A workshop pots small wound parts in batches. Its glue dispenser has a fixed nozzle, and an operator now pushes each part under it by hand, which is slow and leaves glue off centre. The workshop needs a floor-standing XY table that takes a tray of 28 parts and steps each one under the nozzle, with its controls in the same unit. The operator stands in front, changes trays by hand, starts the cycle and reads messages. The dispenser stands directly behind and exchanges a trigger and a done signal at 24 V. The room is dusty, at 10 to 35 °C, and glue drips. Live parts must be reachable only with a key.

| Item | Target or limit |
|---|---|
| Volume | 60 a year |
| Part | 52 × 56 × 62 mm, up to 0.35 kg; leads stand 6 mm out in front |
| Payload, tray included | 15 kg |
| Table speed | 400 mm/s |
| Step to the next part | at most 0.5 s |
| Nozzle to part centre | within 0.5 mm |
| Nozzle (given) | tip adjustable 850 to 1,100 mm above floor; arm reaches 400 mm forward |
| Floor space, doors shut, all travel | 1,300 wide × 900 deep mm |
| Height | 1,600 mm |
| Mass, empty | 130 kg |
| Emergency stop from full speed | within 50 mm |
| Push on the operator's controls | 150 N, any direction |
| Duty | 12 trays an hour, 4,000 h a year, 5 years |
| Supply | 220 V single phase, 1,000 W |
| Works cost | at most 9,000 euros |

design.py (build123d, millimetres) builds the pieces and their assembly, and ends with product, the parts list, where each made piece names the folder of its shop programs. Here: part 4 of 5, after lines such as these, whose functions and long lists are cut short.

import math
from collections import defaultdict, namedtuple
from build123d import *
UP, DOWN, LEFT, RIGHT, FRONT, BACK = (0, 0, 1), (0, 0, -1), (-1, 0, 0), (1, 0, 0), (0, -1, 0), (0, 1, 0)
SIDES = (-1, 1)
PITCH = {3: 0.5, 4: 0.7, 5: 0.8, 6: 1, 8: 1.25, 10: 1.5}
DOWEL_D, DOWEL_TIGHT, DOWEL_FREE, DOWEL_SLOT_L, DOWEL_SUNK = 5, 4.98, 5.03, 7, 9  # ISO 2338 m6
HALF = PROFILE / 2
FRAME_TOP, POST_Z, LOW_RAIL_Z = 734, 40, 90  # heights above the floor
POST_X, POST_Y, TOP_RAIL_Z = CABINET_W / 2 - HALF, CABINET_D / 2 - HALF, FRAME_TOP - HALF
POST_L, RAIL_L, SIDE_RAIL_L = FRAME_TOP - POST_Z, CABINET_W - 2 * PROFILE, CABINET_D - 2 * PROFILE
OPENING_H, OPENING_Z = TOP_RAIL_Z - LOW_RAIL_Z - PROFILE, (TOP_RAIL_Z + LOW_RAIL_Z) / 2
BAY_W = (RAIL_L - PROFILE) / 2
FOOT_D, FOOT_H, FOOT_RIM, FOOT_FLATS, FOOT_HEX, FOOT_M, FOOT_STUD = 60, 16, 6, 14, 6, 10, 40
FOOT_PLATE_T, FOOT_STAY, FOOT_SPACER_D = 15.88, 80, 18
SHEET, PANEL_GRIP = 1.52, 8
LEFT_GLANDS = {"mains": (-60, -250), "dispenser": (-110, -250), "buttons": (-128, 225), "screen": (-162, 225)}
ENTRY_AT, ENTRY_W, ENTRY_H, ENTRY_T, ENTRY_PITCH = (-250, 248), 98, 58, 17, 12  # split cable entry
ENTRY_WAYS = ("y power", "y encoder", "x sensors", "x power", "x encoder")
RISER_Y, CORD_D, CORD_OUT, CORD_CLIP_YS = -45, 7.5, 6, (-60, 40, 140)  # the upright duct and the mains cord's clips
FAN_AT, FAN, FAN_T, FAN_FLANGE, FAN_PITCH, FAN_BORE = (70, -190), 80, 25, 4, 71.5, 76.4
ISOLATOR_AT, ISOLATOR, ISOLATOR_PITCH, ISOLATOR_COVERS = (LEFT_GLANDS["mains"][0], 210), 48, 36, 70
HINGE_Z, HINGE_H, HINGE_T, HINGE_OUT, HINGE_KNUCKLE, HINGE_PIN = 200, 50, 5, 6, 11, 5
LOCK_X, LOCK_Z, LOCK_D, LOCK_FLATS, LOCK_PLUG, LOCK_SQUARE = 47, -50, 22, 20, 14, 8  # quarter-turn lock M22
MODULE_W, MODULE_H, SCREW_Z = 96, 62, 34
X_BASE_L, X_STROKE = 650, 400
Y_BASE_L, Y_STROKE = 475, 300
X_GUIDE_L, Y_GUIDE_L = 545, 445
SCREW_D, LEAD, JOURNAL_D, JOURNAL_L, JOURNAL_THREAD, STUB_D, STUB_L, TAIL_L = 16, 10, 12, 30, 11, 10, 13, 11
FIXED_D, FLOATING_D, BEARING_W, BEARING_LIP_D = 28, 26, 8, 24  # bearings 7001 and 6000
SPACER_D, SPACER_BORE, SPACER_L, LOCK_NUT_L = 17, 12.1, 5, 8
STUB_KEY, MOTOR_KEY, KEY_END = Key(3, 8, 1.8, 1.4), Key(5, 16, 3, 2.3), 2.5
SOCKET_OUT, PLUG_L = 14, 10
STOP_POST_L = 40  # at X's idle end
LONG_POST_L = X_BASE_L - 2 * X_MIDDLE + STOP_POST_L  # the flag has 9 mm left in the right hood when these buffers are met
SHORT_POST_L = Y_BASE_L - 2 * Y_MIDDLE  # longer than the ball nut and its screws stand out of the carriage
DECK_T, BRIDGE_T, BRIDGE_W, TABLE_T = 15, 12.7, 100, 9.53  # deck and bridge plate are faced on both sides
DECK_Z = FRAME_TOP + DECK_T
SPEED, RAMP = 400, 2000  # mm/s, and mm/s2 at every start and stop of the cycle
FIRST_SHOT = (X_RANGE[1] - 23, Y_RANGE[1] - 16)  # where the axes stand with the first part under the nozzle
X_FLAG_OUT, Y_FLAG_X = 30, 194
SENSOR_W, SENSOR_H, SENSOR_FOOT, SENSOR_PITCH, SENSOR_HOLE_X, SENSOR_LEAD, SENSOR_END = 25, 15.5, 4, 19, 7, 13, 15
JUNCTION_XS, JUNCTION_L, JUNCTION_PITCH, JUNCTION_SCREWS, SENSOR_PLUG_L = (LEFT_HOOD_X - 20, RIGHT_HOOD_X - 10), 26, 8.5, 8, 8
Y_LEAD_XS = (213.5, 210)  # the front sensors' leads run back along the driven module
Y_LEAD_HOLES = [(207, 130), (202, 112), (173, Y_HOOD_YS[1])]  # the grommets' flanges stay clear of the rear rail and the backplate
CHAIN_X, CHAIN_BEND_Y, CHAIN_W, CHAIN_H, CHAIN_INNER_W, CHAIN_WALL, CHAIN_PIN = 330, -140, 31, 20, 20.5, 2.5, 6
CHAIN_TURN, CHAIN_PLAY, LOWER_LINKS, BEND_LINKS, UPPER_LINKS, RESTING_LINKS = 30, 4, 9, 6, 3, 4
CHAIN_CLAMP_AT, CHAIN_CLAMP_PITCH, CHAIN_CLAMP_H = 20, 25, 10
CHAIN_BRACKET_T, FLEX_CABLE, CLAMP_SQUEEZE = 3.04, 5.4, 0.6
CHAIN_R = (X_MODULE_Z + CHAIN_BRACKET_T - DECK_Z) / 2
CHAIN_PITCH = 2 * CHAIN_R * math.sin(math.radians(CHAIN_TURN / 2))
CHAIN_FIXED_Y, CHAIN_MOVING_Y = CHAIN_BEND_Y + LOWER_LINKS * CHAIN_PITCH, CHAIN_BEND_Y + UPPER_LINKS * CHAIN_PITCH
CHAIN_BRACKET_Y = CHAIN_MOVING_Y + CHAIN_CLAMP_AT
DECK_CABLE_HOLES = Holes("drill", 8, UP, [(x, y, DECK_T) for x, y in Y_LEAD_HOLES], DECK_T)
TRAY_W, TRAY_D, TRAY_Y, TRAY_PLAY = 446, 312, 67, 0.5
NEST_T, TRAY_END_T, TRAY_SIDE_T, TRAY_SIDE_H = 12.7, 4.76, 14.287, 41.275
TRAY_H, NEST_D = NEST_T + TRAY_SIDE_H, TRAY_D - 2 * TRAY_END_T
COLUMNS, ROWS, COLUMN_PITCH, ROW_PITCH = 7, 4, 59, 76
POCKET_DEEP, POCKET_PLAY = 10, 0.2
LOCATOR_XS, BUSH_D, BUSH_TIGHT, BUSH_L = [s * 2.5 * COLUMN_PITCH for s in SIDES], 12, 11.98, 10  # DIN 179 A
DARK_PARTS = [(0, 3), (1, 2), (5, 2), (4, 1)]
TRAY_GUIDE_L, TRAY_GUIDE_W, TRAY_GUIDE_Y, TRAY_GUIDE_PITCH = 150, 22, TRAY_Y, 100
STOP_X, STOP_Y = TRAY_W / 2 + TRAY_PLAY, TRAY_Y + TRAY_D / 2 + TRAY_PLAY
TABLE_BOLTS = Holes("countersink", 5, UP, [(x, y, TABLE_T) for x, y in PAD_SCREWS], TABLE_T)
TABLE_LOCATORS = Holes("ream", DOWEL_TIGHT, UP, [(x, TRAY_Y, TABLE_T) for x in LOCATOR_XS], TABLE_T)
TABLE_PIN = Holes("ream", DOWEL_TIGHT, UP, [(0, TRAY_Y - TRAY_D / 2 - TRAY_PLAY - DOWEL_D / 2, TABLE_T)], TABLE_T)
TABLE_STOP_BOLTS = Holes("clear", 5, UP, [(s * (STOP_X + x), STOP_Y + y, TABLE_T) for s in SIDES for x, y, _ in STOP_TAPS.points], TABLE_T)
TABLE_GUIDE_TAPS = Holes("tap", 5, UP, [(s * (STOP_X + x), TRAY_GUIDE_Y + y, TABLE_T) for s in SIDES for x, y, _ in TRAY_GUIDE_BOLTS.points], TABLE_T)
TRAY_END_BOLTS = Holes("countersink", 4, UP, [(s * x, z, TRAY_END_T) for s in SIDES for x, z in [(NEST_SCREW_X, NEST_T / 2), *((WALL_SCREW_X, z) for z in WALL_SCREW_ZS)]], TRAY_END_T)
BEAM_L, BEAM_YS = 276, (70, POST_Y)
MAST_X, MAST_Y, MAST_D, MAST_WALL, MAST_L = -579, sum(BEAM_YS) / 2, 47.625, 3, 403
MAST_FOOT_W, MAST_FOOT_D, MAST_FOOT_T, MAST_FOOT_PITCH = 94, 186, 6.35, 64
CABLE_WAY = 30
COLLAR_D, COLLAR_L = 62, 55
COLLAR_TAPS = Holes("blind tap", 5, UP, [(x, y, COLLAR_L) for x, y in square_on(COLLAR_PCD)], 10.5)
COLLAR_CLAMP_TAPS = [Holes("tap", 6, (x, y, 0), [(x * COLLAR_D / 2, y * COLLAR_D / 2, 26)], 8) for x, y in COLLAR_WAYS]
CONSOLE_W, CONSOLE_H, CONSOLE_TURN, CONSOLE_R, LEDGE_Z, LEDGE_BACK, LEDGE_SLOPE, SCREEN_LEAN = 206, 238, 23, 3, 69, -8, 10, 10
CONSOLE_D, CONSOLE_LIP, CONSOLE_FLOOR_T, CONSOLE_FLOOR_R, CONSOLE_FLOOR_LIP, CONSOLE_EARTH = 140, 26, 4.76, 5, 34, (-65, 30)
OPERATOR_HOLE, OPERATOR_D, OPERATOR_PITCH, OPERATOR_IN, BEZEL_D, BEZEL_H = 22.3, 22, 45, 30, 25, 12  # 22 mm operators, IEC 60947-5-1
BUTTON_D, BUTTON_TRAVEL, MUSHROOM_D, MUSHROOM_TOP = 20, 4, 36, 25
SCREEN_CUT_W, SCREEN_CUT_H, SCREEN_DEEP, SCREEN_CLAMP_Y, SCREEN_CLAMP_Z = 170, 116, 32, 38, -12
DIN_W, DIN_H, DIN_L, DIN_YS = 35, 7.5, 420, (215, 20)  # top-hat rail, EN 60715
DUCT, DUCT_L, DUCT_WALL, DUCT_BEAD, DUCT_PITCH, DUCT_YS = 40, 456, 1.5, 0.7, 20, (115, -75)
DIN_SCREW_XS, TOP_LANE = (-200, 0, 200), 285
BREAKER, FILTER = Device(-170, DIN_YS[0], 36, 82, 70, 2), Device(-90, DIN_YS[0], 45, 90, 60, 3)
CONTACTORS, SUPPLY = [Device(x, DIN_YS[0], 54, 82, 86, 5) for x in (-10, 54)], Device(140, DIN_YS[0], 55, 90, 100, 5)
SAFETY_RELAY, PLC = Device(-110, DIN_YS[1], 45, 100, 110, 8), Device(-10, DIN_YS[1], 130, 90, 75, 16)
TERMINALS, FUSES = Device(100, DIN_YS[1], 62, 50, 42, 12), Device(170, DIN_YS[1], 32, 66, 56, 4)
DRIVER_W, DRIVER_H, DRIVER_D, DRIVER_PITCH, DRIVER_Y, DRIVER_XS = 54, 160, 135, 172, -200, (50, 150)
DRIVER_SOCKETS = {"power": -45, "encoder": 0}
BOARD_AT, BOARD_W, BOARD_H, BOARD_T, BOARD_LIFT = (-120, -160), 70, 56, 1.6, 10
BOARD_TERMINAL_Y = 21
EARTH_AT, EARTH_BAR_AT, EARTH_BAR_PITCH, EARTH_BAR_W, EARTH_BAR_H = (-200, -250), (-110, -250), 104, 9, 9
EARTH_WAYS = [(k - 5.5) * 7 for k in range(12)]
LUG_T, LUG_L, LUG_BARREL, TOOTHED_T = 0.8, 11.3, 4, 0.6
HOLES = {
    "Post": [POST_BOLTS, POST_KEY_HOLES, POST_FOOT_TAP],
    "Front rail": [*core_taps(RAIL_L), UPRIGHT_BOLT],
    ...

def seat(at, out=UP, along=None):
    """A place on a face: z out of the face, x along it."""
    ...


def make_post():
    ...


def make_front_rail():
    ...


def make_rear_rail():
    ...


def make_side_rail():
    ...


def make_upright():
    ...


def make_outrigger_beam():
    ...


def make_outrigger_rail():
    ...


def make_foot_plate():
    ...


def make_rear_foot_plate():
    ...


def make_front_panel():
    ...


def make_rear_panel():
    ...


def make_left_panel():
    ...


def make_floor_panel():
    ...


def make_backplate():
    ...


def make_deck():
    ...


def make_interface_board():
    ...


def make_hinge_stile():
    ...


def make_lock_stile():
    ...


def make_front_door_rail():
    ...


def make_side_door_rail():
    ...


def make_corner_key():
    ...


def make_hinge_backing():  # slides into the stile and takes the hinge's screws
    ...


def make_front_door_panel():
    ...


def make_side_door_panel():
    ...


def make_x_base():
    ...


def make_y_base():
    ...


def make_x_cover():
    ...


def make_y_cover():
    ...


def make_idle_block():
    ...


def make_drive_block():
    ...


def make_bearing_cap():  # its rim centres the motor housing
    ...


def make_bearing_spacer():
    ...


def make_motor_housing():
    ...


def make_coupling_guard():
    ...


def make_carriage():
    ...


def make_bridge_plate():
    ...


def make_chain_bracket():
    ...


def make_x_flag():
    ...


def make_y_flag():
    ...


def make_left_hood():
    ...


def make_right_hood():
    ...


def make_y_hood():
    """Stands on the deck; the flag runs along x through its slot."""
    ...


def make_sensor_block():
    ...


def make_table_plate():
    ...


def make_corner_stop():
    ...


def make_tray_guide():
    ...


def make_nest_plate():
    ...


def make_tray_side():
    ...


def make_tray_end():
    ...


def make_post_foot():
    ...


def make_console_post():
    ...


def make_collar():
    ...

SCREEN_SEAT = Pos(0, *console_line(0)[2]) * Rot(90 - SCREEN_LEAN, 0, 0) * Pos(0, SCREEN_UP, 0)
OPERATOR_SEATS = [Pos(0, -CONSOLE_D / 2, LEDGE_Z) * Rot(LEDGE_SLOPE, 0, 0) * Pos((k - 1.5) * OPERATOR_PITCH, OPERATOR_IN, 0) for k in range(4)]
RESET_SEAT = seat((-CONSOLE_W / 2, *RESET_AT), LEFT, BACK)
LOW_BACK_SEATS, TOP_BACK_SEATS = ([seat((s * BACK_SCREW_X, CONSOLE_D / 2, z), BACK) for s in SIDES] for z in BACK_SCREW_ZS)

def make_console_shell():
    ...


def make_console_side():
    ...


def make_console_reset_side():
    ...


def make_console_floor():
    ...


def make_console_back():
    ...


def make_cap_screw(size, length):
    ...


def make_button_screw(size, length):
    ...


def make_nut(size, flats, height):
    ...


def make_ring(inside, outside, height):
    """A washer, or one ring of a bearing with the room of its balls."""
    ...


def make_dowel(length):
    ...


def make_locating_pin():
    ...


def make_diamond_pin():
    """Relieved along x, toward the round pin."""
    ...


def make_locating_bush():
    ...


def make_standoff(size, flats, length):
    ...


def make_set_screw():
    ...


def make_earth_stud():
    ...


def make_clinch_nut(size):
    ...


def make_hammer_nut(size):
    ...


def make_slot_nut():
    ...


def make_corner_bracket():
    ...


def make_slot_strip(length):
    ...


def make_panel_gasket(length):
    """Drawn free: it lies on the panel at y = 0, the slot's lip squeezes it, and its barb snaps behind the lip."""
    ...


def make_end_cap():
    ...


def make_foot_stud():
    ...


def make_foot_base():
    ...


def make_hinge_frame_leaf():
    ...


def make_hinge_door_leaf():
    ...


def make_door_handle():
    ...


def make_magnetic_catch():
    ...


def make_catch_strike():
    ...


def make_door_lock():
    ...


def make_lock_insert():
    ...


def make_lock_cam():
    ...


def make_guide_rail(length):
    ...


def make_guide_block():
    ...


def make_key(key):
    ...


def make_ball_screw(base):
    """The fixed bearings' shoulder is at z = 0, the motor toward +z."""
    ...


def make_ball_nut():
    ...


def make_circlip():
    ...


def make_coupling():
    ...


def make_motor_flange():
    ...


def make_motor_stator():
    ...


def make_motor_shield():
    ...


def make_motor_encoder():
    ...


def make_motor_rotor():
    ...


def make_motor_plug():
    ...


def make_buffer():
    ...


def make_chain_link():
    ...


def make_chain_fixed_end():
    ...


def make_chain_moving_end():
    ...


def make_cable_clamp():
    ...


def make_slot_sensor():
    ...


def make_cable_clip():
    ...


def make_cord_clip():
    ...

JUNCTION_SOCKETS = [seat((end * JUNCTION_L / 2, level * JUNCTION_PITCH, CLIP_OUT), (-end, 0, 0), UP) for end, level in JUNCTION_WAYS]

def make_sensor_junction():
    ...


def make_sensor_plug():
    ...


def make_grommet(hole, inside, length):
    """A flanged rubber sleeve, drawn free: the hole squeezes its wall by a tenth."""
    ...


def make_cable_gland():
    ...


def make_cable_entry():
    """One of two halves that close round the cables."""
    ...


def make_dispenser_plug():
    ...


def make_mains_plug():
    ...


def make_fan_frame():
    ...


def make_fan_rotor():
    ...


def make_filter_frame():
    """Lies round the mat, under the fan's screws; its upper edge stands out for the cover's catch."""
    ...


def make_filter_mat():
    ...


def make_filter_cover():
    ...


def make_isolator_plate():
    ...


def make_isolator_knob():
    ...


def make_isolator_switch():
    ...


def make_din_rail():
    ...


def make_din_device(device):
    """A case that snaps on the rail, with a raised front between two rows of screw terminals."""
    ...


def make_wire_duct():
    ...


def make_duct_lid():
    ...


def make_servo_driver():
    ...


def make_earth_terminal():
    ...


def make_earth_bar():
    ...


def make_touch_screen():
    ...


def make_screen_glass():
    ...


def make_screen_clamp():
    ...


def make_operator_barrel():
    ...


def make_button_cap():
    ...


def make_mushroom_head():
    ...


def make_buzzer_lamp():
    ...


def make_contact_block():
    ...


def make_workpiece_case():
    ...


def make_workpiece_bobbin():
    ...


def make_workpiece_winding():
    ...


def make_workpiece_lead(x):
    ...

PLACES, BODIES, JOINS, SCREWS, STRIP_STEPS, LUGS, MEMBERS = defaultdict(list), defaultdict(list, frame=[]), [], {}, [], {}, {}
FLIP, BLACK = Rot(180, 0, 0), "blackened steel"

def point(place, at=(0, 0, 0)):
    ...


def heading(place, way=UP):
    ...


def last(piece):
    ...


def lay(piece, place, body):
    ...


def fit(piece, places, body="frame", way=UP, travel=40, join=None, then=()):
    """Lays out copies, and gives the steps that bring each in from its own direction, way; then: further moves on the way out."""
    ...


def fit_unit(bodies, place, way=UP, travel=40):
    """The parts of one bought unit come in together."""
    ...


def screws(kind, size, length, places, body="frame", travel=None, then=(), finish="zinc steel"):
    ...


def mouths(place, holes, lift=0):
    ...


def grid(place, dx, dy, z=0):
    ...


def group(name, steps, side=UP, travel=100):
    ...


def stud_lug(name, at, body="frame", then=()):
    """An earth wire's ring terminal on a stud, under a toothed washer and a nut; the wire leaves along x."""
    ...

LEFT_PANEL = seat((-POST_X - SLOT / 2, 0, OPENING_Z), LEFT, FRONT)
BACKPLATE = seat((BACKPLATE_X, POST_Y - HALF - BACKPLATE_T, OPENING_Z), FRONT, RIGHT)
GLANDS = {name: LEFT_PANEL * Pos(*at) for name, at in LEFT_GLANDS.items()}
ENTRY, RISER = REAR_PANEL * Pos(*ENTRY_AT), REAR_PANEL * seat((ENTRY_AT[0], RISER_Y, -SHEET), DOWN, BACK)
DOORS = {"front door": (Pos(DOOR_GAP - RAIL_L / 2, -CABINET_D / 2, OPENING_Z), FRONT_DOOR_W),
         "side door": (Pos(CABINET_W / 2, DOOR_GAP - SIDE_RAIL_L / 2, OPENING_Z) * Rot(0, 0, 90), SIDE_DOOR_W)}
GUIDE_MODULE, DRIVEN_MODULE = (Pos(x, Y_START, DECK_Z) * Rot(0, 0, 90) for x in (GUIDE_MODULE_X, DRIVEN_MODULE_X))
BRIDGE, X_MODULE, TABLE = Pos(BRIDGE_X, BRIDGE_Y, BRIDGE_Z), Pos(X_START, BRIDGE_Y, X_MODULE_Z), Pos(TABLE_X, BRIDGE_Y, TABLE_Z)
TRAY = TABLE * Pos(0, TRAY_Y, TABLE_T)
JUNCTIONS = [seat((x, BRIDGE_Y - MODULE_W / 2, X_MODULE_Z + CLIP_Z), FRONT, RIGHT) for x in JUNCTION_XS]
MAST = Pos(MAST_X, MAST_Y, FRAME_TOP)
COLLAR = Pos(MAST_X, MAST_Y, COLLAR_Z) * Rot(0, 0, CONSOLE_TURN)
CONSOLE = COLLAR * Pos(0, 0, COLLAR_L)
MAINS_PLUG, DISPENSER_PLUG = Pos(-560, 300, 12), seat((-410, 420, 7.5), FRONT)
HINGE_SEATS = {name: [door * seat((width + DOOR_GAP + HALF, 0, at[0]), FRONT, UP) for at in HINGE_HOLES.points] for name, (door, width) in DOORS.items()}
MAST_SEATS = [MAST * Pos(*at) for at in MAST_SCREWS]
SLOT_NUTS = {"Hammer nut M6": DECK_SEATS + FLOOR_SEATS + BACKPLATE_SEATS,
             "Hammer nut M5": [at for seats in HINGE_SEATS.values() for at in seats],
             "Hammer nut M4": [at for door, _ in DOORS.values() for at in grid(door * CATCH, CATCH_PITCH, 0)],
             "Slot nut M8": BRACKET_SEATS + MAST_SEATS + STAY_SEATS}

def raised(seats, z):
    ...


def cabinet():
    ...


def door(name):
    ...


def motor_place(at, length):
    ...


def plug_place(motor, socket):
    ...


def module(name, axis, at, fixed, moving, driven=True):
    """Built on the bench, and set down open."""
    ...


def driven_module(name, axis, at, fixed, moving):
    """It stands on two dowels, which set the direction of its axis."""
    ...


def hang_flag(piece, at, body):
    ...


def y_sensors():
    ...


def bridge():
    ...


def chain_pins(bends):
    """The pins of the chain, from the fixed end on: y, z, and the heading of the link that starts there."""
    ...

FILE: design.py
def chain_bends(travel):
    """How far the chain is bent at each pin when the bridge has moved by travel."""
    links, low, high = LOWER_LINKS + BEND_LINKS + UPPER_LINKS, 0, LOWER_LINKS + UPPER_LINKS
    for _ in range(40):
        lying = (low + high) / 2
        bends = [0] * int(lying) + [CHAIN_TURN * (1 - lying % 1)] + [CHAIN_TURN] * (BEND_LINKS - 1)
        upper = links - len(bends)
        rise = math.degrees(math.asin((DECK_Z + CHAIN_H / 2 + 2 * CHAIN_R - chain_pins(bends)[-1][1]) / (upper * CHAIN_PITCH)))
        bends += [180 - sum(bends) - rise] + [0] * (upper - 1)
        low, high = (lying, high) if chain_pins(bends)[-1][0] > CHAIN_MOVING_Y + travel else (low, lying)
    return [round(bend, 3) for bend in bends]


CHAIN_BENDS = chain_bends(0)
CHAIN_LINKS = [Pos(CHAIN_X, y, z) * Rot(-turn, 0, 0) * Rot(0, 0, -90) for y, z, turn in chain_pins(CHAIN_BENDS)[:-1]]
CHAIN_BODIES = ["frame" if k < RESTING_LINKS else f"chain link {k + 1}" for k in range(len(CHAIN_LINKS))]
FIXED_END = Pos(CHAIN_X, CHAIN_FIXED_Y, DECK_Z + CHAIN_H / 2) * Rot(0, 0, 90)
MOVING_END = Pos(CHAIN_X, CHAIN_MOVING_Y, DECK_Z + CHAIN_H / 2 + 2 * CHAIN_R) * Rot(0, 0, 90)


def cable_chain():
    names = [lay("Chain fixed end", FIXED_END, "frame"), *(lay("Chain link", at, body) for at, body in zip(CHAIN_LINKS, CHAIN_BODIES)), lay("Chain moving end", MOVING_END, "bridge")]
    steps = [{"put": [name], "in_place": "opened"} for name in names]  # each link's cheeks are spread over the pins of the one before
    for end, body, length in ((FIXED_END, "frame", 20), (MOVING_END, "bridge", 16)):
        clamp = end * Pos(CHAIN_CLAMP_AT, 0, CHAIN_WALL - CHAIN_H / 2)
        steps += fit("Cable clamp", [clamp], body, travel=15) + screws("Cap", 3, length, grid(clamp, 0, CHAIN_CLAMP_PITCH, CHAIN_CLAMP_H), body)
    return steps


def table():
    turns = ((1, 0, 0), (-1, 90, 180))
    slab = fit("Table plate", [TABLE], "table") + hang_flag("X flag", TABLE * Pos(0, -MODULE_W / 2 - X_FLAG_OUT, 0), "table")
    slab += fit("Corner stop", [TABLE * Pos(s * STOP_X, STOP_Y, TABLE_T) * Rot(0, 0, turn) for s, turn, _ in turns], "table")
    slab += fit("Tray guide", [TABLE * Pos(s * STOP_X, TRAY_GUIDE_Y, TABLE_T) * Rot(0, 0, turn) for s, _, turn in turns], "table")
    slab += screws("Button", 5, 20, [at * FLIP for at in mouths(TABLE, TABLE_STOP_BOLTS, -TABLE_T)], "table")
    slab += screws("Countersunk", 5, 16, mouths(TABLE, TABLE_GUIDE_TAPS, TABLE_T), "table")
    slab += fit("Tray pin", mouths(TABLE, TABLE_PIN, -DOWEL_SUNK), "table", join=("Table plate-1", "press"))
    for piece, at in zip(("Locating pin", "Diamond pin"), TABLE_LOCATORS.points):
        slab += fit(piece, [TABLE * Pos(at)], "table", join=("Table plate-1", "press"))
    return group("table", slab) + screws("Countersunk", 5, 20, mouths(TABLE, TABLE_BOLTS), "table")


def tray():
    halves = [TRAY, TRAY * Rot(0, 0, 180)]
    ends = [half * seat((0, -NEST_D / 2, 0), FRONT, RIGHT) for half in halves]
    box = fit("Nest plate", [TRAY], "table", join=("Table plate-1", "rests"))
    box += fit("Locating bush", [TRAY * Pos(x, 0, 0) for x in LOCATOR_XS], "table", DOWN, join=("Nest plate-1", "press"))
    box += fit("Tray side", [half * Pos((TRAY_W - TRAY_SIDE_T) / 2, 0, NEST_T) for half in halves], "table") + fit("Tray end", ends, "table")
    steps = group("tray", box + screws("Countersunk", 4, 16, [at for end in ends for at in mouths(end, TRAY_END_BOLTS)], "table"))
    for row in range(ROWS):
        for column in range(COLUMNS):
            nest = TRAY * Pos((column - (COLUMNS - 1) / 2) * COLUMN_PITCH, (row - (ROWS - 1) / 2) * ROW_PITCH, NEST_T - POCKET_DEEP)
            parts = ("case", *(["dark bobbin"] if (column, row) in DARK_PARTS else ["bobbin", "winding"]), "red lead", "black lead")
            steps += fit_unit({f"Workpiece {part}": "table" for part in parts}, nest, travel=80)
            JOINS.append([last("Workpiece case"), "Nest plate-1", "rests"])
    return steps


def console():
    out = heading(CONSOLE, (0, 200, 0))  # by the open back
    steps = group("console post", fit("Post foot", [MAST]) + fit("Console post", raised([MAST], MAST_FOOT_T), join=("Post foot-1", "weld")))  # MIG fillet
    steps += fit("Washer M8", raised(MAST_SEATS, MAST_FOOT_T)) + screws("Cap", 8, 18, raised(MAST_SEATS, MAST_FOOT_T + 1.6))
    steps += fit("Post grommet", [MAST * FLIP], join=("Post foot-1", "press"))
    stud = CONSOLE * Pos(*CONSOLE_EARTH, CONSOLE_FLOOR_T)
    box = fit("Console floor", [CONSOLE]) + fit("Earth stud", [stud], join=("Console floor-1", "weld"))
    box += fit("Console shell", [CONSOLE], way=FRONT, travel=150, join=("Console floor-1", "weld"))  # TIG seams, ground flush
    for piece, x, way in (("Console reset side", -CONSOLE_W / 2, DOWN), ("Console side", CONSOLE_W / 2 - SHEET, UP)):
        box += fit(piece, [CONSOLE * seat((x, 0, 0), RIGHT, BACK)], way=way, join=("Console shell-1", "weld"))
        JOINS.append([last(piece), "Console floor-1", "weld"])
    for seats, sheet, thickness, rise in ((TOP_BACK_SEATS, "Console shell-1", SHEET, -30), (LOW_BACK_SEATS, "Console floor-1", CONSOLE_FLOOR_T, 30)):
        box += fit("Clinch nut M4", [CONSOLE * at * FLIP for at in raised(seats, -thickness)], travel=10, join=(sheet, "press"), then=[(0, 0, rise), out])
    box += fit("Collar", [COLLAR], way=DOWN) + screws("Cap", 5, 12, mouths(COLLAR, COLLAR_TAPS, CONSOLE_FLOOR_T), travel=45, then=[out])
    box += fit("Post grommet", raised([CONSOLE], CONSOLE_FLOOR_T), join=("Console floor-1", "press"), then=[out]) + stud_lug("Console floor", stud * Pos(0, 0, 1), then=[out])
    for at, operator in zip(OPERATOR_SEATS, ("Start", "Stop", None, "Emergency")):
        at = CONSOLE * at
        box += fit_unit({f"{operator} barrel": "frame", f"{operator} button": f"{operator.lower()} button"}, at) if operator else fit("Buzzer lamp", [at])
        box += fit("Operator nut", [at * Pos(0, 0, -SHEET) * FLIP], travel=38, then=[heading(CONSOLE, (0, 200, 40))])
        if operator:
            box += fit(f"{operator} contacts", [at], way=DOWN, travel=7, then=[heading(at, (0, 200, 0))])
    screen = CONSOLE * SCREEN_SEAT
    clamps = [screen * Rot(0, 0, turn) * Pos(s * SCREEN_CLAMP_Y, SCREEN_CUT_W / 2 + 4.5, SCREEN_CLAMP_Z) for turn in (90, 270) for s in SIDES]
    box += fit_unit({"Touch screen": "frame", "Screen glass": "frame"}, screen, travel=60)
    JOINS.append(["Screen glass-1", "Touch screen-1", "glue"])  # bonded by the screen's maker
    for k, at in enumerate(clamps):
        name = f"screen clamp {k + 1}"
        box += [{"group": name, "steps": fit("Screen clamp", [at]) + screws("Cap", 4, 16, [at * Pos(0, 0, -SCREEN_CLAMP_Z - SHEET - 16) * FLIP])},
                {"put": [f"@{name}"], "path": [heading(at, (0, 4, 0)), heading(at, (0, 0, -200))]}]
    reset = CONSOLE * RESET_SEAT
    box += fit_unit({"Reset barrel": "frame", "Reset button": "reset button"}, reset) + fit("Operator nut", [reset * Pos(0, 0, -SHEET) * FLIP], travel=20, then=[out])
    box += fit("Reset contacts", [reset], way=DOWN, travel=7, then=[out])
    box += fit("Console back", [CONSOLE * seat((0, CONSOLE_D / 2, CONSOLE_H / 2), BACK, LEFT)])
    for seats, length in ((TOP_BACK_SEATS, 6), (LOW_BACK_SEATS, 10)):
        box += screws("Button", 4, length, [CONSOLE * at for at in raised(seats, SHEET)])
    return steps + group("console", box) + screws("Cap", 6, 12, [at for taps in COLLAR_CLAMP_TAPS for at in mouths(COLLAR, taps, 12 - (COLLAR_D - MAST_D) / 2)], finish=BLACK)


STRIPS = {"Post strip": POST_L, "Long strip": RAIL_L, "Side strip": SIDE_RAIL_L, "Beam strip": BEAM_L, "Short beam strip": BEAM_L - MAST_FOOT_W,
          "Upright strip": 2 * HINGE_Z - HINGE_H, "Short strip": (OPENING_H - HINGE_H) / 2 - HINGE_Z}
GASKETS = {"Upright gasket": OPENING_H, "Rear gasket": RAIL_L, "Left gasket": SIDE_RAIL_L, "Front gasket": BAY_W}
STOP_POSTS = {"Stop post": STOP_POST_L, "Long stop post": LONG_POST_L, "Short stop post": SHORT_POST_L}
DEVICES = {"Circuit breaker": BREAKER, "Mains filter": FILTER, "Contactor": CONTACTORS[0], "Power supply": SUPPLY,
           "Safety relay": SAFETY_RELAY, "PLC": PLC, "Terminal row": TERMINALS, "Fuse row": FUSES}
ORDER = [*cabinet(),
         *driven_module("driven y module", "Y", DRIVEN_MODULE, "frame", "bridge"),
         *module("guiding y module", "Y", GUIDE_MODULE, "frame", "bridge", driven=False),
         *y_sensors(), *bridge(), *cable_chain(), *table(), *console(), *door("front door"), *door("side door"),
         *fit("Mains plug", [MAINS_PLUG]), *fit("Dispenser plug", [DISPENSER_PLUG], way=DOWN), *tray()]


# ---------------------------------------------------------------- Cables

def route(body, corners, radius):
    """Points and directions along straight runs with round corners."""
    corners = [Vector(*corner) for corner in corners]
    runs = [b - a for a, b in zip(corners, corners[1:])]
    spots = [(corners[0], runs[0])]
    for k, (corner, a, b) in enumerate(zip(corners[1:], runs, runs[1:])):
        cut = min(radius * math.tan(math.radians(a.get_angle(b)) / 2), a.length * (0.48 if k else 0.9), b.length * (0.48 if k < len(runs) - 2 else 0.9))
        spots += [(corner - a.normalized() * cut, a), (corner + b.normalized() * cut, b)]
    return [[body, [round(v, 2) for v in at], [round(v, 3) for v in way.normalized()]] for at, way in (*spots, (corners[-1], runs[-1]))]


def cable(d, colour, *runs):
    return {"d": d, "finish": f"{colour} rubber", "through": [spot for run in runs for spot in run]}


def device_front(device, x=0):
    return point(BACKPLATE, (device.x + x, device.y + 7, DIN_H + device.d))


def driver_socket(k, socket):
    return point(BACKPLATE, (DRIVER_XS[k], DRIVER_Y + DRIVER_SOCKETS[socket], DRIVER_D + 20))


def lug_tail(name):
    """An earth wire's end in its terminal, and the straight behind it."""
    return [point(LUGS[name], (x, 0, LUG_BARREL / 2)) for x in (LUG_L - 1, LUG_L + 20)]


def riser_lane(name):
    """Where a cable stands in the upright duct."""
    return point(RISER)[0] + (ENTRY_WAYS.index(name) - 2) * (FLEX_CABLE + 1), POST_Y - HALF - 4


def out_at_rear(name, behind):
    """From the upright duct out through the split entry."""
    (lane, y), (x, _, z) = riser_lane(name), point(ENTRY, ((2 - ENTRY_WAYS.index(name)) * ENTRY_PITCH, 0, 0))
    return [(lane, y, point(RISER)[2] + DUCT_L / 2), (x, y - 3, z), (x, behind, z)]


def from_driver(name):
    """From a driver's plug down to the cabinet's floor, and along it to the upright duct."""
    axis, socket = name.split()
    start, (x, y), floor = driver_socket("yx".index(axis), socket), riser_lane(name), LOW_RAIL_Z - HALF + 6
    lane = start[1] - 30 - 7 * ENTRY_WAYS.index(name)
    return [start, (start[0], lane, start[2]), (start[0], lane, floor), (x, lane, floor), (x, y, floor)]


def through_chain(name, inside, offset, onward):
    low, x = CHAIN_H / 2 - CHAIN_WALL - (FLEX_CABLE - CLAMP_SQUEEZE) / 2, CHAIN_X + offset
    deck, bridge_z = (point(end)[2] - low for end in (FIXED_END, MOVING_END))
    return (route("frame", [*inside, *out_at_rear(name, 285), (x, 285, deck), (x, CHAIN_FIXED_Y + CHAIN_CLAMP_AT - 6, deck)], 35)
            + [[body, point(at, (CHAIN_PITCH / 2, offset, 0)), heading(at, RIGHT)] for at, body in zip(CHAIN_LINKS, CHAIN_BODIES)]
            + route("bridge", [(x, CHAIN_BRACKET_Y - 6, bridge_z), (x, CHAIN_BRACKET_Y + 23, bridge_z), *onward], 20))


def motor_cables():
    x_power, x_encoder, y_power, y_encoder = (point(plug_place(motor_place(at, length), k), (0, 0, -PLUG_L)) for at, length in ((X_MODULE, X_BASE_L), (DRIVEN_MODULE, Y_BASE_L)) for k in range(2))
    cables = [cable(FLEX_CABLE, "black", through_chain("x power", from_driver("x power"), 0, [(368, *x_power[1:]), x_power])),
              cable(FLEX_CABLE, "black", through_chain("x encoder", from_driver("x encoder"), 6.5, [(372, -41, 866), (405, *x_encoder[1:]), x_encoder]))]
    for name, (x, y, z), rise in (("y power", y_power, 385), ("y encoder", y_encoder, 355)):
        cables.append(cable(FLEX_CABLE, "black", route("frame", [*from_driver(name), *out_at_rear(name, 300), (x, rise, 690), (x, rise, z), (x, y, z)], 30)))
    return cables


def sensor_cables():
    """The X sensors and the grey cables along the bridge's front plug into a junction under each hood; the Y sensors' leads go down through the deck to screw terminals."""
    left, right = ([point(at * socket, (0, 0, -SENSOR_PLUG_L)) for socket in JUNCTION_SOCKETS] for at in JUNCTIONS)
    _, y, z = right[0]
    inside = plate((TERMINALS.x, TERMINALS.y + TERMINALS.h / 2, 11), (TERMINALS.x, DUCT_YS[0], 11))
    riser_x, riser_y = riser_lane("x sensors")
    inside += [(riser_x, riser_y - FLEX_CABLE, inside[-1][2] + up) for up in (0, DUCT_PITCH)]  # by a slot of each duct, and in front of Y's cables
    cables = [cable(FLEX_CABLE, "dark grey", route("frame", inside, 17)[:-1], through_chain("x sensors", inside[-1:], -6.5, [(288, y - 5, 866), (250, y, z), right[0]])),
              cable(FLEX_CABLE, "dark grey", route("bridge", [right[3], left[0]], 0))]
    for k, (sensor, (x, y)) in enumerate(zip(PLACES["Slot sensor"], Y_LEAD_HOLES)):
        end, low = device_front(TERMINALS, -10 * k), DECK_Z + 1.6
        if k < len(Y_LEAD_XS):
            start, lane = point(sensor, (SENSOR_LEAD, 5, 3)), Y_LEAD_XS[k]
            above = [start, (lane, *start[1:]), (lane, start[1] + 30, start[2]), (lane, start[1] + 65, low), (lane, y - 55, low), (x, y - 22, start[2])]
        else:
            above = [point(sensor, (SENSOR_LEAD, -5, 3))]
        cables.append(cable(3, "black", route("frame", [*above, (x, y, above[0][2]), (x, y, 660), (x, 40 - 6 * k, 600), (end[0], 40 - 6 * k, end[2]), end], 12)))
    for sensor, end in zip(PLACES["Slot sensor"][3:], (left[1], left[2], right[1])):
        start = point(sensor, (SENSOR_LEAD, 5, 3))
        cables.append(cable(3, "black", route("bridge", [start, (max(start[0], end[0] + 12), *end[1:]), end], 10)))
    return cables


def console_cables():
    screen, cables = CONSOLE * SCREEN_SEAT, []
    contacts = [point(CONSOLE * at, tip) for at, tip in zip(OPERATOR_SEATS, ((5, 19, -30), (5, 19, -30), (0, 11, -30), (5, 19, -30)))]
    for gland, lane, end, start in (("screen", 4, device_front(PLC), [point(screen, (0, -down, -SCREEN_DEEP - 7)) for down in (50, 85)] + [(MAST_X, MAST_Y + 4, point(CONSOLE)[2] + 35)]),
                                    ("buttons", -4, device_front(SAFETY_RELAY), [(MAST_X, MAST_Y - 4, point(CONSOLE)[2] + 12)])):
        (_, y, z), across = point(GLANDS[gland]), MAST_Y + lane
        corners = [*start, (MAST_X, across, TOP_RAIL_Z), (-425, across, TOP_RAIL_Z), (-395, y, z), (-280 + 2 * lane, y, z), (-270 + 2 * lane, 50, z - 30), (end[0], 50, end[2]), end]
        cables.append(cable(7, "black", route("frame", corners, 22)))
    for at in contacts:
        behind = Vector(at) + Vector(heading(CONSOLE, BACK)) * 35
        loop = [at, behind, behind + (0, 0, 35), (MAST_X, MAST_Y - 4, at[2] + 35), (MAST_X, MAST_Y - 4, point(CONSOLE)[2] + 12)]
        cables.append(cable(4, "grey", route("frame", loop, 13)))
    mouth = Vector(MAST_X, MAST_Y - 4, point(CONSOLE)[2] + 12)
    reset = [point(CONSOLE * RESET_SEAT, (5, 0, -depth)) for depth in (47, 80)]
    cables.append(cable(4, "grey", route("frame", [*reset, (mouth.X, mouth.Y, reset[0][2]), mouth], 13)))
    return [*cables, cable(3, "green", route("frame", [*lug_tail("Console floor"), point(LUGS["Console floor"], (45, 0, 35)), mouth + (0, 0, 29), mouth], 10))]


def duct_wires():
    """Single cores and signal cables, from terminal to terminal by way of the ducts."""
    def under(device, x):
        return x, device.y - device.h / 2, DUCT_YS[DIN_YS.index(device.y)]

    def over(device, x):
        return x, device.y + device.h / 2, (TOP_LANE, DUCT_YS[0])[DIN_YS.index(device.y)]

    def driver(x):
        return x, DRIVER_Y + DRIVER_H / 2, DUCT_YS[1]

    def entering(x, y, duct, lane):
        """From a terminal through the duct's nearest slot, or straight up to the open lane at the top."""
        slot, side = DUCT_PITCH * round(x / DUCT_PITCH) if duct in DUCT_YS else x, math.copysign(1, y - duct)
        return [(x, y), *([(x, y - 4 * side), (slot, duct + (DUCT / 2 + 7) * side)] if slot != x else []), (slot, duct + lane)]

    mains, earthed, low, signal = ("brown", "blue"), ("brown", "blue", "green"), ("red", "dark blue"), ("grey",)
    one, two = CONTACTORS
    circuits = [(mains, under(BREAKER, -160), under(FILTER, -100)), (mains, over(FILTER, -74), over(one, -30)), (earthed, over(FILTER, -80), over(SUPPLY, 120)),
                (mains, under(one, 10), under(two, 34)),
                (low[:1], under(SUPPLY, 160), over(FUSES, 180)), (low[1:], under(SUPPLY, 140), over(TERMINALS, 120)), (low[:1], under(FUSES, 160), under(TERMINALS, 120)),
                (low, over(TERMINALS, 100), over(PLC, 40)), (low, over(TERMINALS, 80), over(SAFETY_RELAY, -92)),
                (signal, under(TERMINALS, 100), under(PLC, 20)), (signal, under(SAFETY_RELAY, -92), under(PLC, -60)),
                # Both coils, and the feedback loop through both mirror contacts
                (low, over(SAFETY_RELAY, -128), under(one, -30)), (low, over(SAFETY_RELAY, -119), under(two, 74)),
                (low[:1], over(SAFETY_RELAY, -110), under(one, -16)), (low[:1], under(one, -4), under(two, 48)), (low[:1], under(two, 60), over(SAFETY_RELAY, -101))]
    for k, x in enumerate(DRIVER_XS):
        circuits += [(mains, over(two, 64 + 10 * k), driver(x + 22)),  # power stage
                     (mains, over(FILTER, -104 + 10 * k), driver(x + 12)),  # control supply
                     (signal, under(PLC, -20 + 20 * k), driver(x + 2)),  # pulse, direction, servo on; ready, alarm, in position
                     (signal, under(SAFETY_RELAY, -110 + 9 * k), driver(x - 6)),  # quick stop and safe torque off
                     (signal, under(TERMINALS, 88 + 22 * k), driver(x - 14))]  # both limits
    wires = []
    for k, (colours, start, end) in enumerate(circuits):
        lane = 3 * (k % 7 - 3)
        between = [(220, start[2] + lane), (220, end[2] + lane)] if start[2] != end[2] else []
        corners = [*entering(*start, lane), *between, *entering(*end, lane)[::-1]]
        for core, colour in enumerate(colours):
            wires.append(cable(3, colour, route("frame", [point(BACKPLATE, (x, y, 14 + 8 * (k % 2) + 4 * core)) for x, y in corners], 9)))
    return wires


def plate(*corners):
    return [point(BACKPLATE, corner) for corner in corners]


def earth_wires():
    """One wire from each way of the earth bar; those to the panels and doors lie on the cabinet's floor."""
    (bar_x, bar_y), high, floor = EARTH_BAR_AT, EARTH_BAR_H / 2, LOW_RAIL_Z - HALF + 2

    def way(k, reach):
        return plate(*((bar_x + EARTH_WAYS[k], bar_y + y, high) for y in (0, reach)))

    def over_floor(k, x, y):
        return [*way(k, floor - OPENING_Z - bar_y), (x, y, floor)]

    relay, terminal = device_front(SAFETY_RELAY), device_front(TERMINALS, 10)
    runs = [lug_tail("Backplate") + way(0, 31)[::-1],
            way(1, -48) + plate((-236, bar_y - 48, 20), (-236, TOP_LANE, 20), (-80, TOP_LANE, 22), (-80, FILTER.y + FILTER.h / 2, 22)),
            way(2, -54) + plate((-240, bar_y - 54, 26), (-240, 305, 26)) + lug_tail("Deck")[::-1],
            over_floor(4, *lug_tail("Floor panel")[1][:2]) + lug_tail("Floor panel")[:1],
            way(9, 40) + plate((-60, -150, 11), (-60, DUCT_YS[1] - 13, 11), (100, DUCT_YS[1] - 13, 11), (100, TERMINALS.y - TERMINALS.h / 2, 11)),
            [relay, (relay[0], 30, relay[2]), (terminal[0], 20, terminal[2] - 12), terminal]]
    for k, x in zip((11, 10), DRIVER_XS):
        drop = 48 + 6 * (11 - k)
        runs.append(way(k, -drop) + plate((x + 15, bar_y - drop, 12), (x + 15, DRIVER_Y - DRIVER_H / 2, 12)))
    for k, name in ((3, "Left panel"), (6, "Front panel"), (8, "Rear panel")):
        x, y, z = point(LUGS[name], (60, 0, 32))
        runs.append([*over_floor(k, x, y), (x, y, z), *lug_tail(name)[::-1]])
    wires = [cable(3, "green", route("frame", corners, 10)) for corners in runs]
    for k, name, aside in zip((5, 7), DOORS, (0, 20)):  # a slack loop beside the lower hinge; the side door's hangs in front of the upright duct
        x, y, _ = point(LUGS[name], (0, aside, 110))
        loop = [*over_floor(k, x, y), point(LUGS[name], (-60, aside, 110)), point(LUGS[name], (-60, aside, 55)), point(LUGS[name], (-20, aside, 55))]
        stile, link, sheet = lug_tail(name), lug_tail(f"{name} link"), lug_tail(f"{name.capitalize()} panel")
        wires.append(cable(3, "green", route("frame", loop, 20), route(name, [point(LUGS[name], (LUG_L + 20, 0, 25)), *stile[::-1]], 10)))
        wires.append(cable(3, "green", route(name, [*link, (*link[1][:2], sheet[1][2]), *sheet[::-1]], 10)))  # from stile to panel, 1.5 mm2 like the others
    return wires


def cabinet_cables():
    """The mains cord keeps its sheath up the left wall, as far as the isolator's terminal cover."""
    def wall(at, *corners):
        return [point(LEFT_PANEL * Pos(*at), corner) for corner in corners]

    mains, dispenser, (bx, by) = LEFT_GLANDS["mains"], LEFT_GLANDS["dispenser"], BOARD_AT
    clipped, cover, breaker_top, pads = -SHEET - CORD_OUT, ISOLATOR_COVERS / 2, BREAKER.y + BREAKER.h / 2, BOARD_LIFT + BOARD_T + 3
    runs = [(CORD_D, "black", [point(MAINS_PLUG), point(MAINS_PLUG, (110, 0, -4)), (-440, 100, 8),
                               *wall(mains, (0, 0, 70), (0, 0, -42), (0, 70, -42), (0, 150, clipped)), *wall(ISOLATOR_AT, (0, -cover, clipped))]),
            (3, "green", wall(ISOLATOR_AT, (-11, -cover, clipped)) + wall(mains, (-11, 170, clipped), (-30, 60, -40)) + plate((EARTH_AT[0], EARTH_AT[1] - LUG_L - 20, 40)) + lug_tail("Cord")[::-1]),
            (4, "black", wall(FAN_AT, (-FAN / 2, 0, -15), (-80, 0, -15), (-110, 110, -60)) + plate((80, -30, 100), (80, -30, 24), (80, TERMINALS.y - TERMINALS.h / 2, 24))),
            (4, "grey", plate((-40, PLC.y - PLC.h / 2, 30), (-40, DUCT_YS[1], 30), (bx, DUCT_YS[1], pads), (bx, by + BOARD_TERMINAL_Y, pads))),
            (3, "red", plate((bx - 7.5, SAFETY_RELAY.y - SAFETY_RELAY.h / 2, pads), (bx - 7.5, DUCT_YS[1] + 35, pads), (bx - DUCT_PITCH, DUCT_YS[1] + 25, pads),
                             (bx - DUCT_PITCH, DUCT_YS[1] - 30, pads), (bx - 7.5, DUCT_YS[1] - 45, pads), (bx - 7.5, by + BOARD_TERMINAL_Y, pads))),
            (6, "black", plate((bx, by - BOARD_TERMINAL_Y, pads), (bx, by - 60, pads), (bx, dispenser[1], 88)) + wall(dispenser, (0, 0, 60)) + [(-410, 170, 4), point(DISPENSER_PLUG)])]
    for s, colour in zip(SIDES, ("brown", "blue")):
        runs.append((3, colour, wall(ISOLATOR_AT, (8 * s, cover, -22), (8 * s, 277 - ISOLATOR_AT[1], -30))
                     + plate((BREAKER.x + 9 * s, 277, 110), (BREAKER.x + 9 * s, 277, 40), (BREAKER.x + 9 * s, breaker_top, 40))))
    return [cable(d, colour, route("frame", corners, 4 * d)) for d, colour, corners in runs]


# ---------------------------------------------------------------- The work cycle

def move_time(distance):
    """Seconds from rest to rest."""
    top = min(SPEED, math.sqrt(RAMP * distance))
    return round(distance / top + top / RAMP, 3)


def glide(start, end):
    """A move of both axes; the chain rolls along with the bridge."""
    count, seconds = math.ceil(abs(end[1] - start[1]) / 10), move_time(max(abs(b - a) for a, b in zip(start, end)))
    for k in range(1, count + 1):
        x, y = (round(a + (b - a) * k / count, 3) for a, b in zip(start, end))
        chain = {body: round(drawn - bend, 3) for body, drawn, bend in list(zip(CHAIN_BODIES, CHAIN_BENDS, chain_bends(y)))[RESTING_LINKS:-1]}
        yield {"move": {"x": x, "y": y, **chain}, "seconds": round(seconds / count, 3), "steady": True}


def work_cycle():
    """Start, bring each of the 28 parts under the dispenser's nozzle row by row, and come back for unloading."""
    here, show = (0, 0), [{"move": {"start button": z}, "seconds": 0.15} for z in (BUTTON_TRAVEL, 0)]
    for row in range(ROWS):
        y = FIRST_SHOT[1] - row * ROW_PITCH
        xs = [FIRST_SHOT[0] - column * COLUMN_PITCH for column in range(COLUMNS)][::-1 if row % 2 else 1]
        show += [*glide(here, (xs[0], y)), *({"move": {"x": x}, "seconds": move_time(COLUMN_PITCH)} for x in xs[1:])]
        here = (xs[-1], y)
    return [*show, *glide(here, (0, 0))]


# ---------------------------------------------------------------- The product

def placed(piece, shape):
    return [place * shape for place in PLACES[piece]]


def thread(d, start, end, male=False, pitch=None):
    return {"male": male, "d": d, "pitch": pitch or PITCH[d], "from": list(start), "to": list(end)}


def made(material, finish, *pieces):
    return {piece: {"folder": piece.lower().replace(" ", "_"), "material": material, "finish": finish,
                    "threads": [thread(holes.size, at, Vector(at) - Vector(holes.out) * holes.depth) for holes in HOLES.get(piece, []) if "tap" in holes.kind for at in holes.points]}
            for piece in pieces}


def bought(name, material, finish, grams=None, threads=None, **more):
    return {"bought": name, "material": material, "finish": finish, **({"grams": grams} if grams else {}), **({"threads": threads} if threads else {}), **more}


def tapped(size, places, depth, pitch=None):
    return [thread(size, point(at), point(at, (0, 0, depth)), pitch=pitch) for at in places]


if __name__ == "__main__":
    assembly = Compound(children=[
        *placed("Post", make_post()),  # Post
        *placed("Slot nut M8", make_slot_nut()),  # Slot nut M8
        *placed("Post strip", make_slot_strip(STRIPS["Post strip"])),  # Post strip
        *placed("Rear rail", make_rear_rail()),  # Rear rail
        *placed("Hammer nut M6", make_hammer_nut(6)),  # Hammer nut M6
        *placed("Long strip", make_slot_strip(STRIPS["Long strip"])),  # Long strip
        *placed("Rear panel", make_rear_panel()),  # Rear panel
        *placed("Earth stud", make_earth_stud()),  # Earth stud
        *placed("Earth terminal", make_earth_terminal()),  # Earth terminal
        *placed("Lock washer", make_ring(5.3, 10, TOOTHED_T)),  # Lock washer
        *placed("Nut M5", make_nut(5, 8, 4.7)),  # Nut M5
        *placed("Upright gasket", make_panel_gasket(GASKETS["Upright gasket"])),  # Upright gasket
        *placed("Rear gasket", make_panel_gasket(GASKETS["Rear gasket"])),  # Rear gasket
        *placed("Cable gland", make_cable_gland()),  # Cable gland
        *placed("Gland nut", make_nut(16, 22, 5)),  # Gland nut
        *placed("Cable entry", make_cable_entry()),  # Cable entry
        *placed("Cord clip", make_cord_clip()),  # Cord clip
        *placed("Hammer nut M5", make_hammer_nut(5)),  # Hammer nut M5
        *placed("Hammer nut M4", make_hammer_nut(4)),  # Hammer nut M4
        *placed("Front rail", make_front_rail()),  # Front rail
        *placed("Upright", make_upright()),  # Upright
        *placed("Short strip", make_slot_strip(STRIPS["Short strip"])),  # Short strip
        *placed("Upright strip", make_slot_strip(STRIPS["Upright strip"])),  # Upright strip
        *placed("Front panel", make_front_panel()),  # Front panel
        *placed("Front gasket", make_panel_gasket(GASKETS["Front gasket"])),  # Front gasket
        *placed("Left panel", make_left_panel()),  # Left panel
        *placed("Left gasket", make_panel_gasket(GASKETS["Left gasket"])),  # Left gasket
        *placed("Fan frame", make_fan_frame()),  # Fan frame
        *placed("Fan rotor", make_fan_rotor()),  # Fan rotor
        *placed("Filter frame", make_filter_frame()),  # Filter frame
        *placed("Filter mat", make_filter_mat()),  # Filter mat
        *placed("Filter cover", make_filter_cover()),  # Filter cover
        *placed("Nut M4", make_nut(4, 7, 3.2)),  # Nut M4
        *placed("Isolator switch", make_isolator_switch()),  # Isolator switch
        *placed("Isolator plate", make_isolator_plate()),  # Isolator plate
        *placed("Isolator knob", make_isolator_knob()),  # Isolator knob
        *placed("Backplate", make_backplate()),  # Backplate
        *placed("Clinch nut M3", make_clinch_nut(3)),  # Clinch nut M3
        *placed("Clinch nut M4", make_clinch_nut(4)),  # Clinch nut M4
        *placed("DIN rail", make_din_rail()),  # DIN rail
        *placed("Wire duct", make_wire_duct()),  # Wire duct
        *placed("Circuit breaker", make_din_device(DEVICES["Circuit breaker"])),  # Circuit breaker
        *placed("Mains filter", make_din_device(DEVICES["Mains filter"])),  # Mains filter
        *placed("Contactor", make_din_device(DEVICES["Contactor"])),  # Contactor
        *placed("Power supply", make_din_device(DEVICES["Power supply"])),  # Power supply
        *placed("Safety relay", make_din_device(DEVICES["Safety relay"])),  # Safety relay
        *placed("PLC", make_din_device(DEVICES["PLC"])),  # PLC
        *placed("Terminal row", make_din_device(DEVICES["Terminal row"])),  # Terminal row
        *placed("Fuse row", make_din_device(DEVICES["Fuse row"])),  # Fuse row
        *placed("Servo driver", make_servo_driver()),  # Servo driver
        *placed("Board standoff", make_standoff(3, 5.5, BOARD_LIFT)),  # Board standoff
        *placed("Interface board", make_interface_board()),  # Interface board
        *placed("Earth bar", make_earth_bar()),  # Earth bar
        *placed("Duct lid", make_duct_lid()),  # Duct lid
        *placed("Side rail", make_side_rail()),  # Side rail
        *placed("Side strip", make_slot_strip(STRIPS["Side strip"])),  # Side strip
        *placed("Outrigger rail", make_outrigger_rail()),  # Outrigger rail
        *placed("Outrigger beam", make_outrigger_beam()),  # Outrigger beam
        *placed("Beam strip", make_slot_strip(STRIPS["Beam strip"])),  # Beam strip
        *placed("Short beam strip", make_slot_strip(STRIPS["Short beam strip"])),  # Short beam strip
        *placed("End cap", make_end_cap()),  # End cap
        *placed("Corner bracket", make_corner_bracket()),  # Corner bracket
        *placed("Floor panel", make_floor_panel()),  # Floor panel
        *placed("Foot stud", make_foot_stud()),  # Foot stud
        *placed("Foot base", make_foot_base()),  # Foot base

        *placed("Thin nut M10", make_nut(FOOT_M, 16, 5)),  # Thin nut M10
        *placed("Foot plate", make_foot_plate()),  # Foot plate
        *placed("Rear foot plate", make_rear_foot_plate()),  # Rear foot plate
        *placed("Foot spacer", make_ring(8.4, FOOT_SPACER_D, LOW_RAIL_Z - HALF - POST_Z)),  # Foot spacer
        *placed("Deck", make_deck()),  # Deck
        *placed("Deck grommet", make_grommet(DECK_CABLE_HOLES.size, 3, 16)),  # Deck grommet
        *placed("Y base", make_y_base()),  # Y base
        *placed("Y guide rail", make_guide_rail(Y_GUIDE_L)),  # Y guide rail
        *placed("Guide block", make_guide_block()),  # Guide block
        *placed("Drive block", make_drive_block()),  # Drive block
        *placed("Fixed bearing outer ring", make_ring(17.2, FIXED_D, BEARING_W)),  # Fixed bearing outer ring
        *placed("Fixed bearing inner ring", make_ring(JOURNAL_D, 17.1, BEARING_W)),  # Fixed bearing inner ring
        *placed("Bearing cap", make_bearing_cap()),  # Bearing cap
        *placed("Y ball screw", make_ball_screw(Y_BASE_L)),  # Y ball screw
        *placed("Ball nut", make_ball_nut()),  # Ball nut
        *placed("Bearing spacer", make_bearing_spacer()),  # Bearing spacer
        *placed("Lock nut", make_nut(JOURNAL_D, 19, LOCK_NUT_L)),  # Lock nut
        *placed("Stub key", make_key(STUB_KEY)),  # Stub key
        *placed("Coupling", make_coupling()),  # Coupling
        *placed("Motor housing", make_motor_housing()),  # Motor housing
        *placed("Coupling guard", make_coupling_guard()),  # Coupling guard
        *placed("Set screw", make_set_screw()),  # Set screw
        *placed("Motor flange", make_motor_flange()),  # Motor flange
        *placed("Motor stator", make_motor_stator()),  # Motor stator
        *placed("Motor end shield", make_motor_shield()),  # Motor end shield
        *placed("Motor encoder", make_motor_encoder()),  # Motor encoder
        *placed("Motor rotor", make_motor_rotor()),  # Motor rotor
        *placed("Motor key", make_key(MOTOR_KEY)),  # Motor key
        *placed("Motor plug", make_motor_plug()),  # Motor plug
        *placed("Carriage", make_carriage()),  # Carriage
        *placed("Floating bearing outer ring", make_ring(15.2, FLOATING_D, BEARING_W)),  # Floating bearing outer ring
        *placed("Floating bearing inner ring", make_ring(STUB_D, 15.1, BEARING_W)),  # Floating bearing inner ring
        *placed("Circlip", make_circlip()),  # Circlip
        *placed("Buffer", make_buffer()),  # Buffer
        *placed("Idle block", make_idle_block()),  # Idle block
        *placed("Dowel pin", make_dowel(16)),  # Dowel pin
        *placed("Y cover", make_y_cover()),  # Y cover
        *placed("Sensor block", make_sensor_block()),  # Sensor block
        *placed("Slot sensor", make_slot_sensor()),  # Slot sensor
        *placed("Y hood", make_y_hood()),  # Y hood
        *placed("Bridge plate", make_bridge_plate()),  # Bridge plate
        *placed("Y flag", make_y_flag()),  # Y flag
        *placed("Chain bracket", make_chain_bracket()),  # Chain bracket
        *placed("X base", make_x_base()),  # X base
        *placed("X guide rail", make_guide_rail(X_GUIDE_L)),  # X guide rail
        *placed("X ball screw", make_ball_screw(X_BASE_L)),  # X ball screw
        *placed("Stop post", make_standoff(4, 7, STOP_POST_L)),  # Stop post
        *placed("Long stop post", make_standoff(4, 7, LONG_POST_L)),  # Long stop post
        *placed("Short stop post", make_standoff(4, 7, SHORT_POST_L)),  # Short stop post
        *placed("X cover", make_x_cover()),  # X cover
        *placed("Cable clip", make_cable_clip()),  # Cable clip
        *placed("Sensor junction", make_sensor_junction()),  # Sensor junction
        *placed("Sensor plug", make_sensor_plug()),  # Sensor plug
        *placed("Left hood", make_left_hood()),  # Left hood
        *placed("Nut M3", make_nut(3, 5.5, 2.4)),  # Nut M3
        *placed("Right hood", make_right_hood()),  # Right hood
        *placed("Chain fixed end", make_chain_fixed_end()),  # Chain fixed end
        *placed("Chain link", make_chain_link()),  # Chain link
        *placed("Chain moving end", make_chain_moving_end()),  # Chain moving end
        *placed("Cable clamp", make_cable_clamp()),  # Cable clamp
        *placed("Table plate", make_table_plate()),  # Table plate
        *placed("X flag", make_x_flag()),  # X flag
        *placed("Corner stop", make_corner_stop()),  # Corner stop
        *placed("Tray guide", make_tray_guide()),  # Tray guide
        *placed("Tray pin", make_dowel(12)),  # Tray pin
        *placed("Locating pin", make_locating_pin()),  # Locating pin
        *placed("Diamond pin", make_diamond_pin()),  # Diamond pin
        *placed("Post foot", make_post_foot()),  # Post foot
        *placed("Console post", make_console_post()),  # Console post
        *placed("Washer M8", make_ring(8.4, 16, 1.6)),  # Washer M8
        *placed("Post grommet", make_grommet(CABLE_WAY, 24, 7)),  # Post grommet
        *placed("Console floor", make_console_floor()),  # Console floor
        *placed("Console shell", make_console_shell()),  # Console shell
        *placed("Console side", make_console_side()),  # Console side
        *placed("Console reset side", make_console_reset_side()),  # Console reset side
        *placed("Collar", make_collar()),  # Collar
        *placed("Start barrel", make_operator_barrel()),  # Start barrel
        *placed("Start button", make_button_cap()),  # Start button
        *placed("Operator nut", make_nut(OPERATOR_D, 27, 5)),  # Operator nut
        *placed("Start contacts", make_contact_block()),  # Start contacts
        *placed("Stop barrel", make_operator_barrel()),  # Stop barrel
        *placed("Stop button", make_button_cap()),  # Stop button
        *placed("Stop contacts", make_contact_block()),  # Stop contacts
        *placed("Buzzer lamp", make_buzzer_lamp()),  # Buzzer lamp
        *placed("Emergency barrel", make_operator_barrel()),  # Emergency barrel
        *placed("Emergency button", make_mushroom_head()),  # Emergency button
        *placed("Emergency contacts", make_contact_block()),  # Emergency contacts
        *placed("Reset barrel", make_operator_barrel()),  # Reset barrel
        *placed("Reset button", make_button_cap()),  # Reset button
        *placed("Reset contacts", make_contact_block()),  # Reset contacts
        *placed("Touch screen", make_touch_screen()),  # Touch screen
        *placed("Screen glass", make_screen_glass()),  # Screen glass
        *placed("Screen clamp", make_screen_clamp()),  # Screen clamp
        *placed("Console back", make_console_back()),  # Console back
        *placed("Hinge stile", make_hinge_stile()),  # Hinge stile
        *placed("Hinge backing", make_hinge_backing()),  # Hinge backing
        *placed("Front door rail", make_front_door_rail()),  # Front door rail
        *placed("Corner key", make_corner_key()),  # Corner key
        *placed("Lock stile", make_lock_stile()),  # Lock stile
        *placed("Front door panel", make_front_door_panel()),  # Front door panel
        *placed("Door handle", make_door_handle()),  # Door handle
        *placed("Catch strike", make_catch_strike()),  # Catch strike
        *placed("Hinge frame leaf", make_hinge_frame_leaf()),  # Hinge frame leaf
        *placed("Hinge door leaf", make_hinge_door_leaf()),  # Hinge door leaf
        *placed("Magnetic catch", make_magnetic_catch()),  # Magnetic catch
        *placed("Door lock", make_door_lock()),  # Door lock
        *placed("Lock insert", make_lock_insert()),  # Lock insert
        *placed("Lock cam", make_lock_cam()),  # Lock cam
        *placed("Door lock nut", make_nut(LOCK_D, 27, 5)),  # Door lock nut
        *placed("Side door rail", make_side_door_rail()),  # Side door rail
        *placed("Side door panel", make_side_door_panel()),  # Side door panel
        *placed("Mains plug", make_mains_plug()),  # Mains plug
        *placed("Dispenser plug", make_dispenser_plug()),  # Dispenser plug
        *placed("Nest plate", make_nest_plate()),  # Nest plate
        *placed("Locating bush", make_locating_bush()),  # Locating bush
        *placed("Tray side", make_tray_side()),  # Tray side
        *placed("Tray end", make_tray_end()),  # Tray end
        *placed("Workpiece case", make_workpiece_case()),  # Workpiece case
        *placed("Workpiece bobbin", make_workpiece_bobbin()),  # Workpiece bobbin
        *placed("Workpiece winding", make_workpiece_winding()),  # Workpiece winding
        *placed("Workpiece red lead", make_workpiece_lead(16)),  # Workpiece red lead
        *placed("Workpiece black lead", make_workpiece_lead(12)),  # Workpiece black lead
        *placed("Workpiece dark bobbin", make_workpiece_bobbin()),  # Workpiece dark bobbin
        *placed("Button screw M3x10", make_button_screw(3, 10)),  # Button screw M3x10
        *placed("Button screw M3x5", make_button_screw(3, 5)),  # Button screw M3x5
        *placed("Button screw M3x8", make_button_screw(3, 8)),  # Button screw M3x8
        *placed("Button screw M4x10", make_button_screw(4, 10)),  # Button screw M4x10
        *placed("Button screw M4x12", make_button_screw(4, 12)),  # Button screw M4x12
        *placed("Button screw M4x14", make_button_screw(4, 14)),  # Button screw M4x14
        *placed("Button screw M4x6", make_button_screw(4, 6)),  # Button screw M4x6
        *placed("Button screw M4x8", make_button_screw(4, 8)),  # Button screw M4x8
        *placed("Button screw M5x10", make_button_screw(5, 10)),  # Button screw M5x10
        *placed("Button screw M5x12", make_button_screw(5, 12)),  # Button screw M5x12
        *placed("Button screw M5x20", make_button_screw(5, 20)),  # Button screw M5x20
        *placed("Button screw M6x12", make_button_screw(6, 12)),  # Button screw M6x12
        *placed("Button screw M8x20", make_button_screw(8, 20)),  # Button screw M8x20
        *placed("Cap screw M3x10", make_cap_screw(3, 10)),  # Cap screw M3x10
        *placed("Cap screw M3x16", make_cap_screw(3, 16)),  # Cap screw M3x16
        *placed("Cap screw M3x20", make_cap_screw(3, 20)),  # Cap screw M3x20
        *placed("Cap screw M4x16", make_cap_screw(4, 16)),  # Cap screw M4x16
        *placed("Cap screw M4x25", make_cap_screw(4, 25)),  # Cap screw M4x25
        *placed("Cap screw M4x30", make_cap_screw(4, 30)),  # Cap screw M4x30
        *placed("Cap screw M5x12", make_cap_screw(5, 12)),  # Cap screw M5x12
        *placed("Cap screw M5x16", make_cap_screw(5, 16)),  # Cap screw M5x16
        *placed("Cap screw M5x20", make_cap_screw(5, 20)),  # Cap screw M5x20
        *placed("Cap screw M6x12", make_cap_screw(6, 12)),  # Cap screw M6x12
        *placed("Cap screw M6x16", make_cap_screw(6, 16)),  # Cap screw M6x16
        *placed("Cap screw M8x16", make_cap_screw(8, 16)),  # Cap screw M8x16
        *placed("Cap screw M8x18", make_cap_screw(8, 18)),  # Cap screw M8x18
        *placed("Cap screw M8x35", make_cap_screw(8, 35)),  # Cap screw M8x35
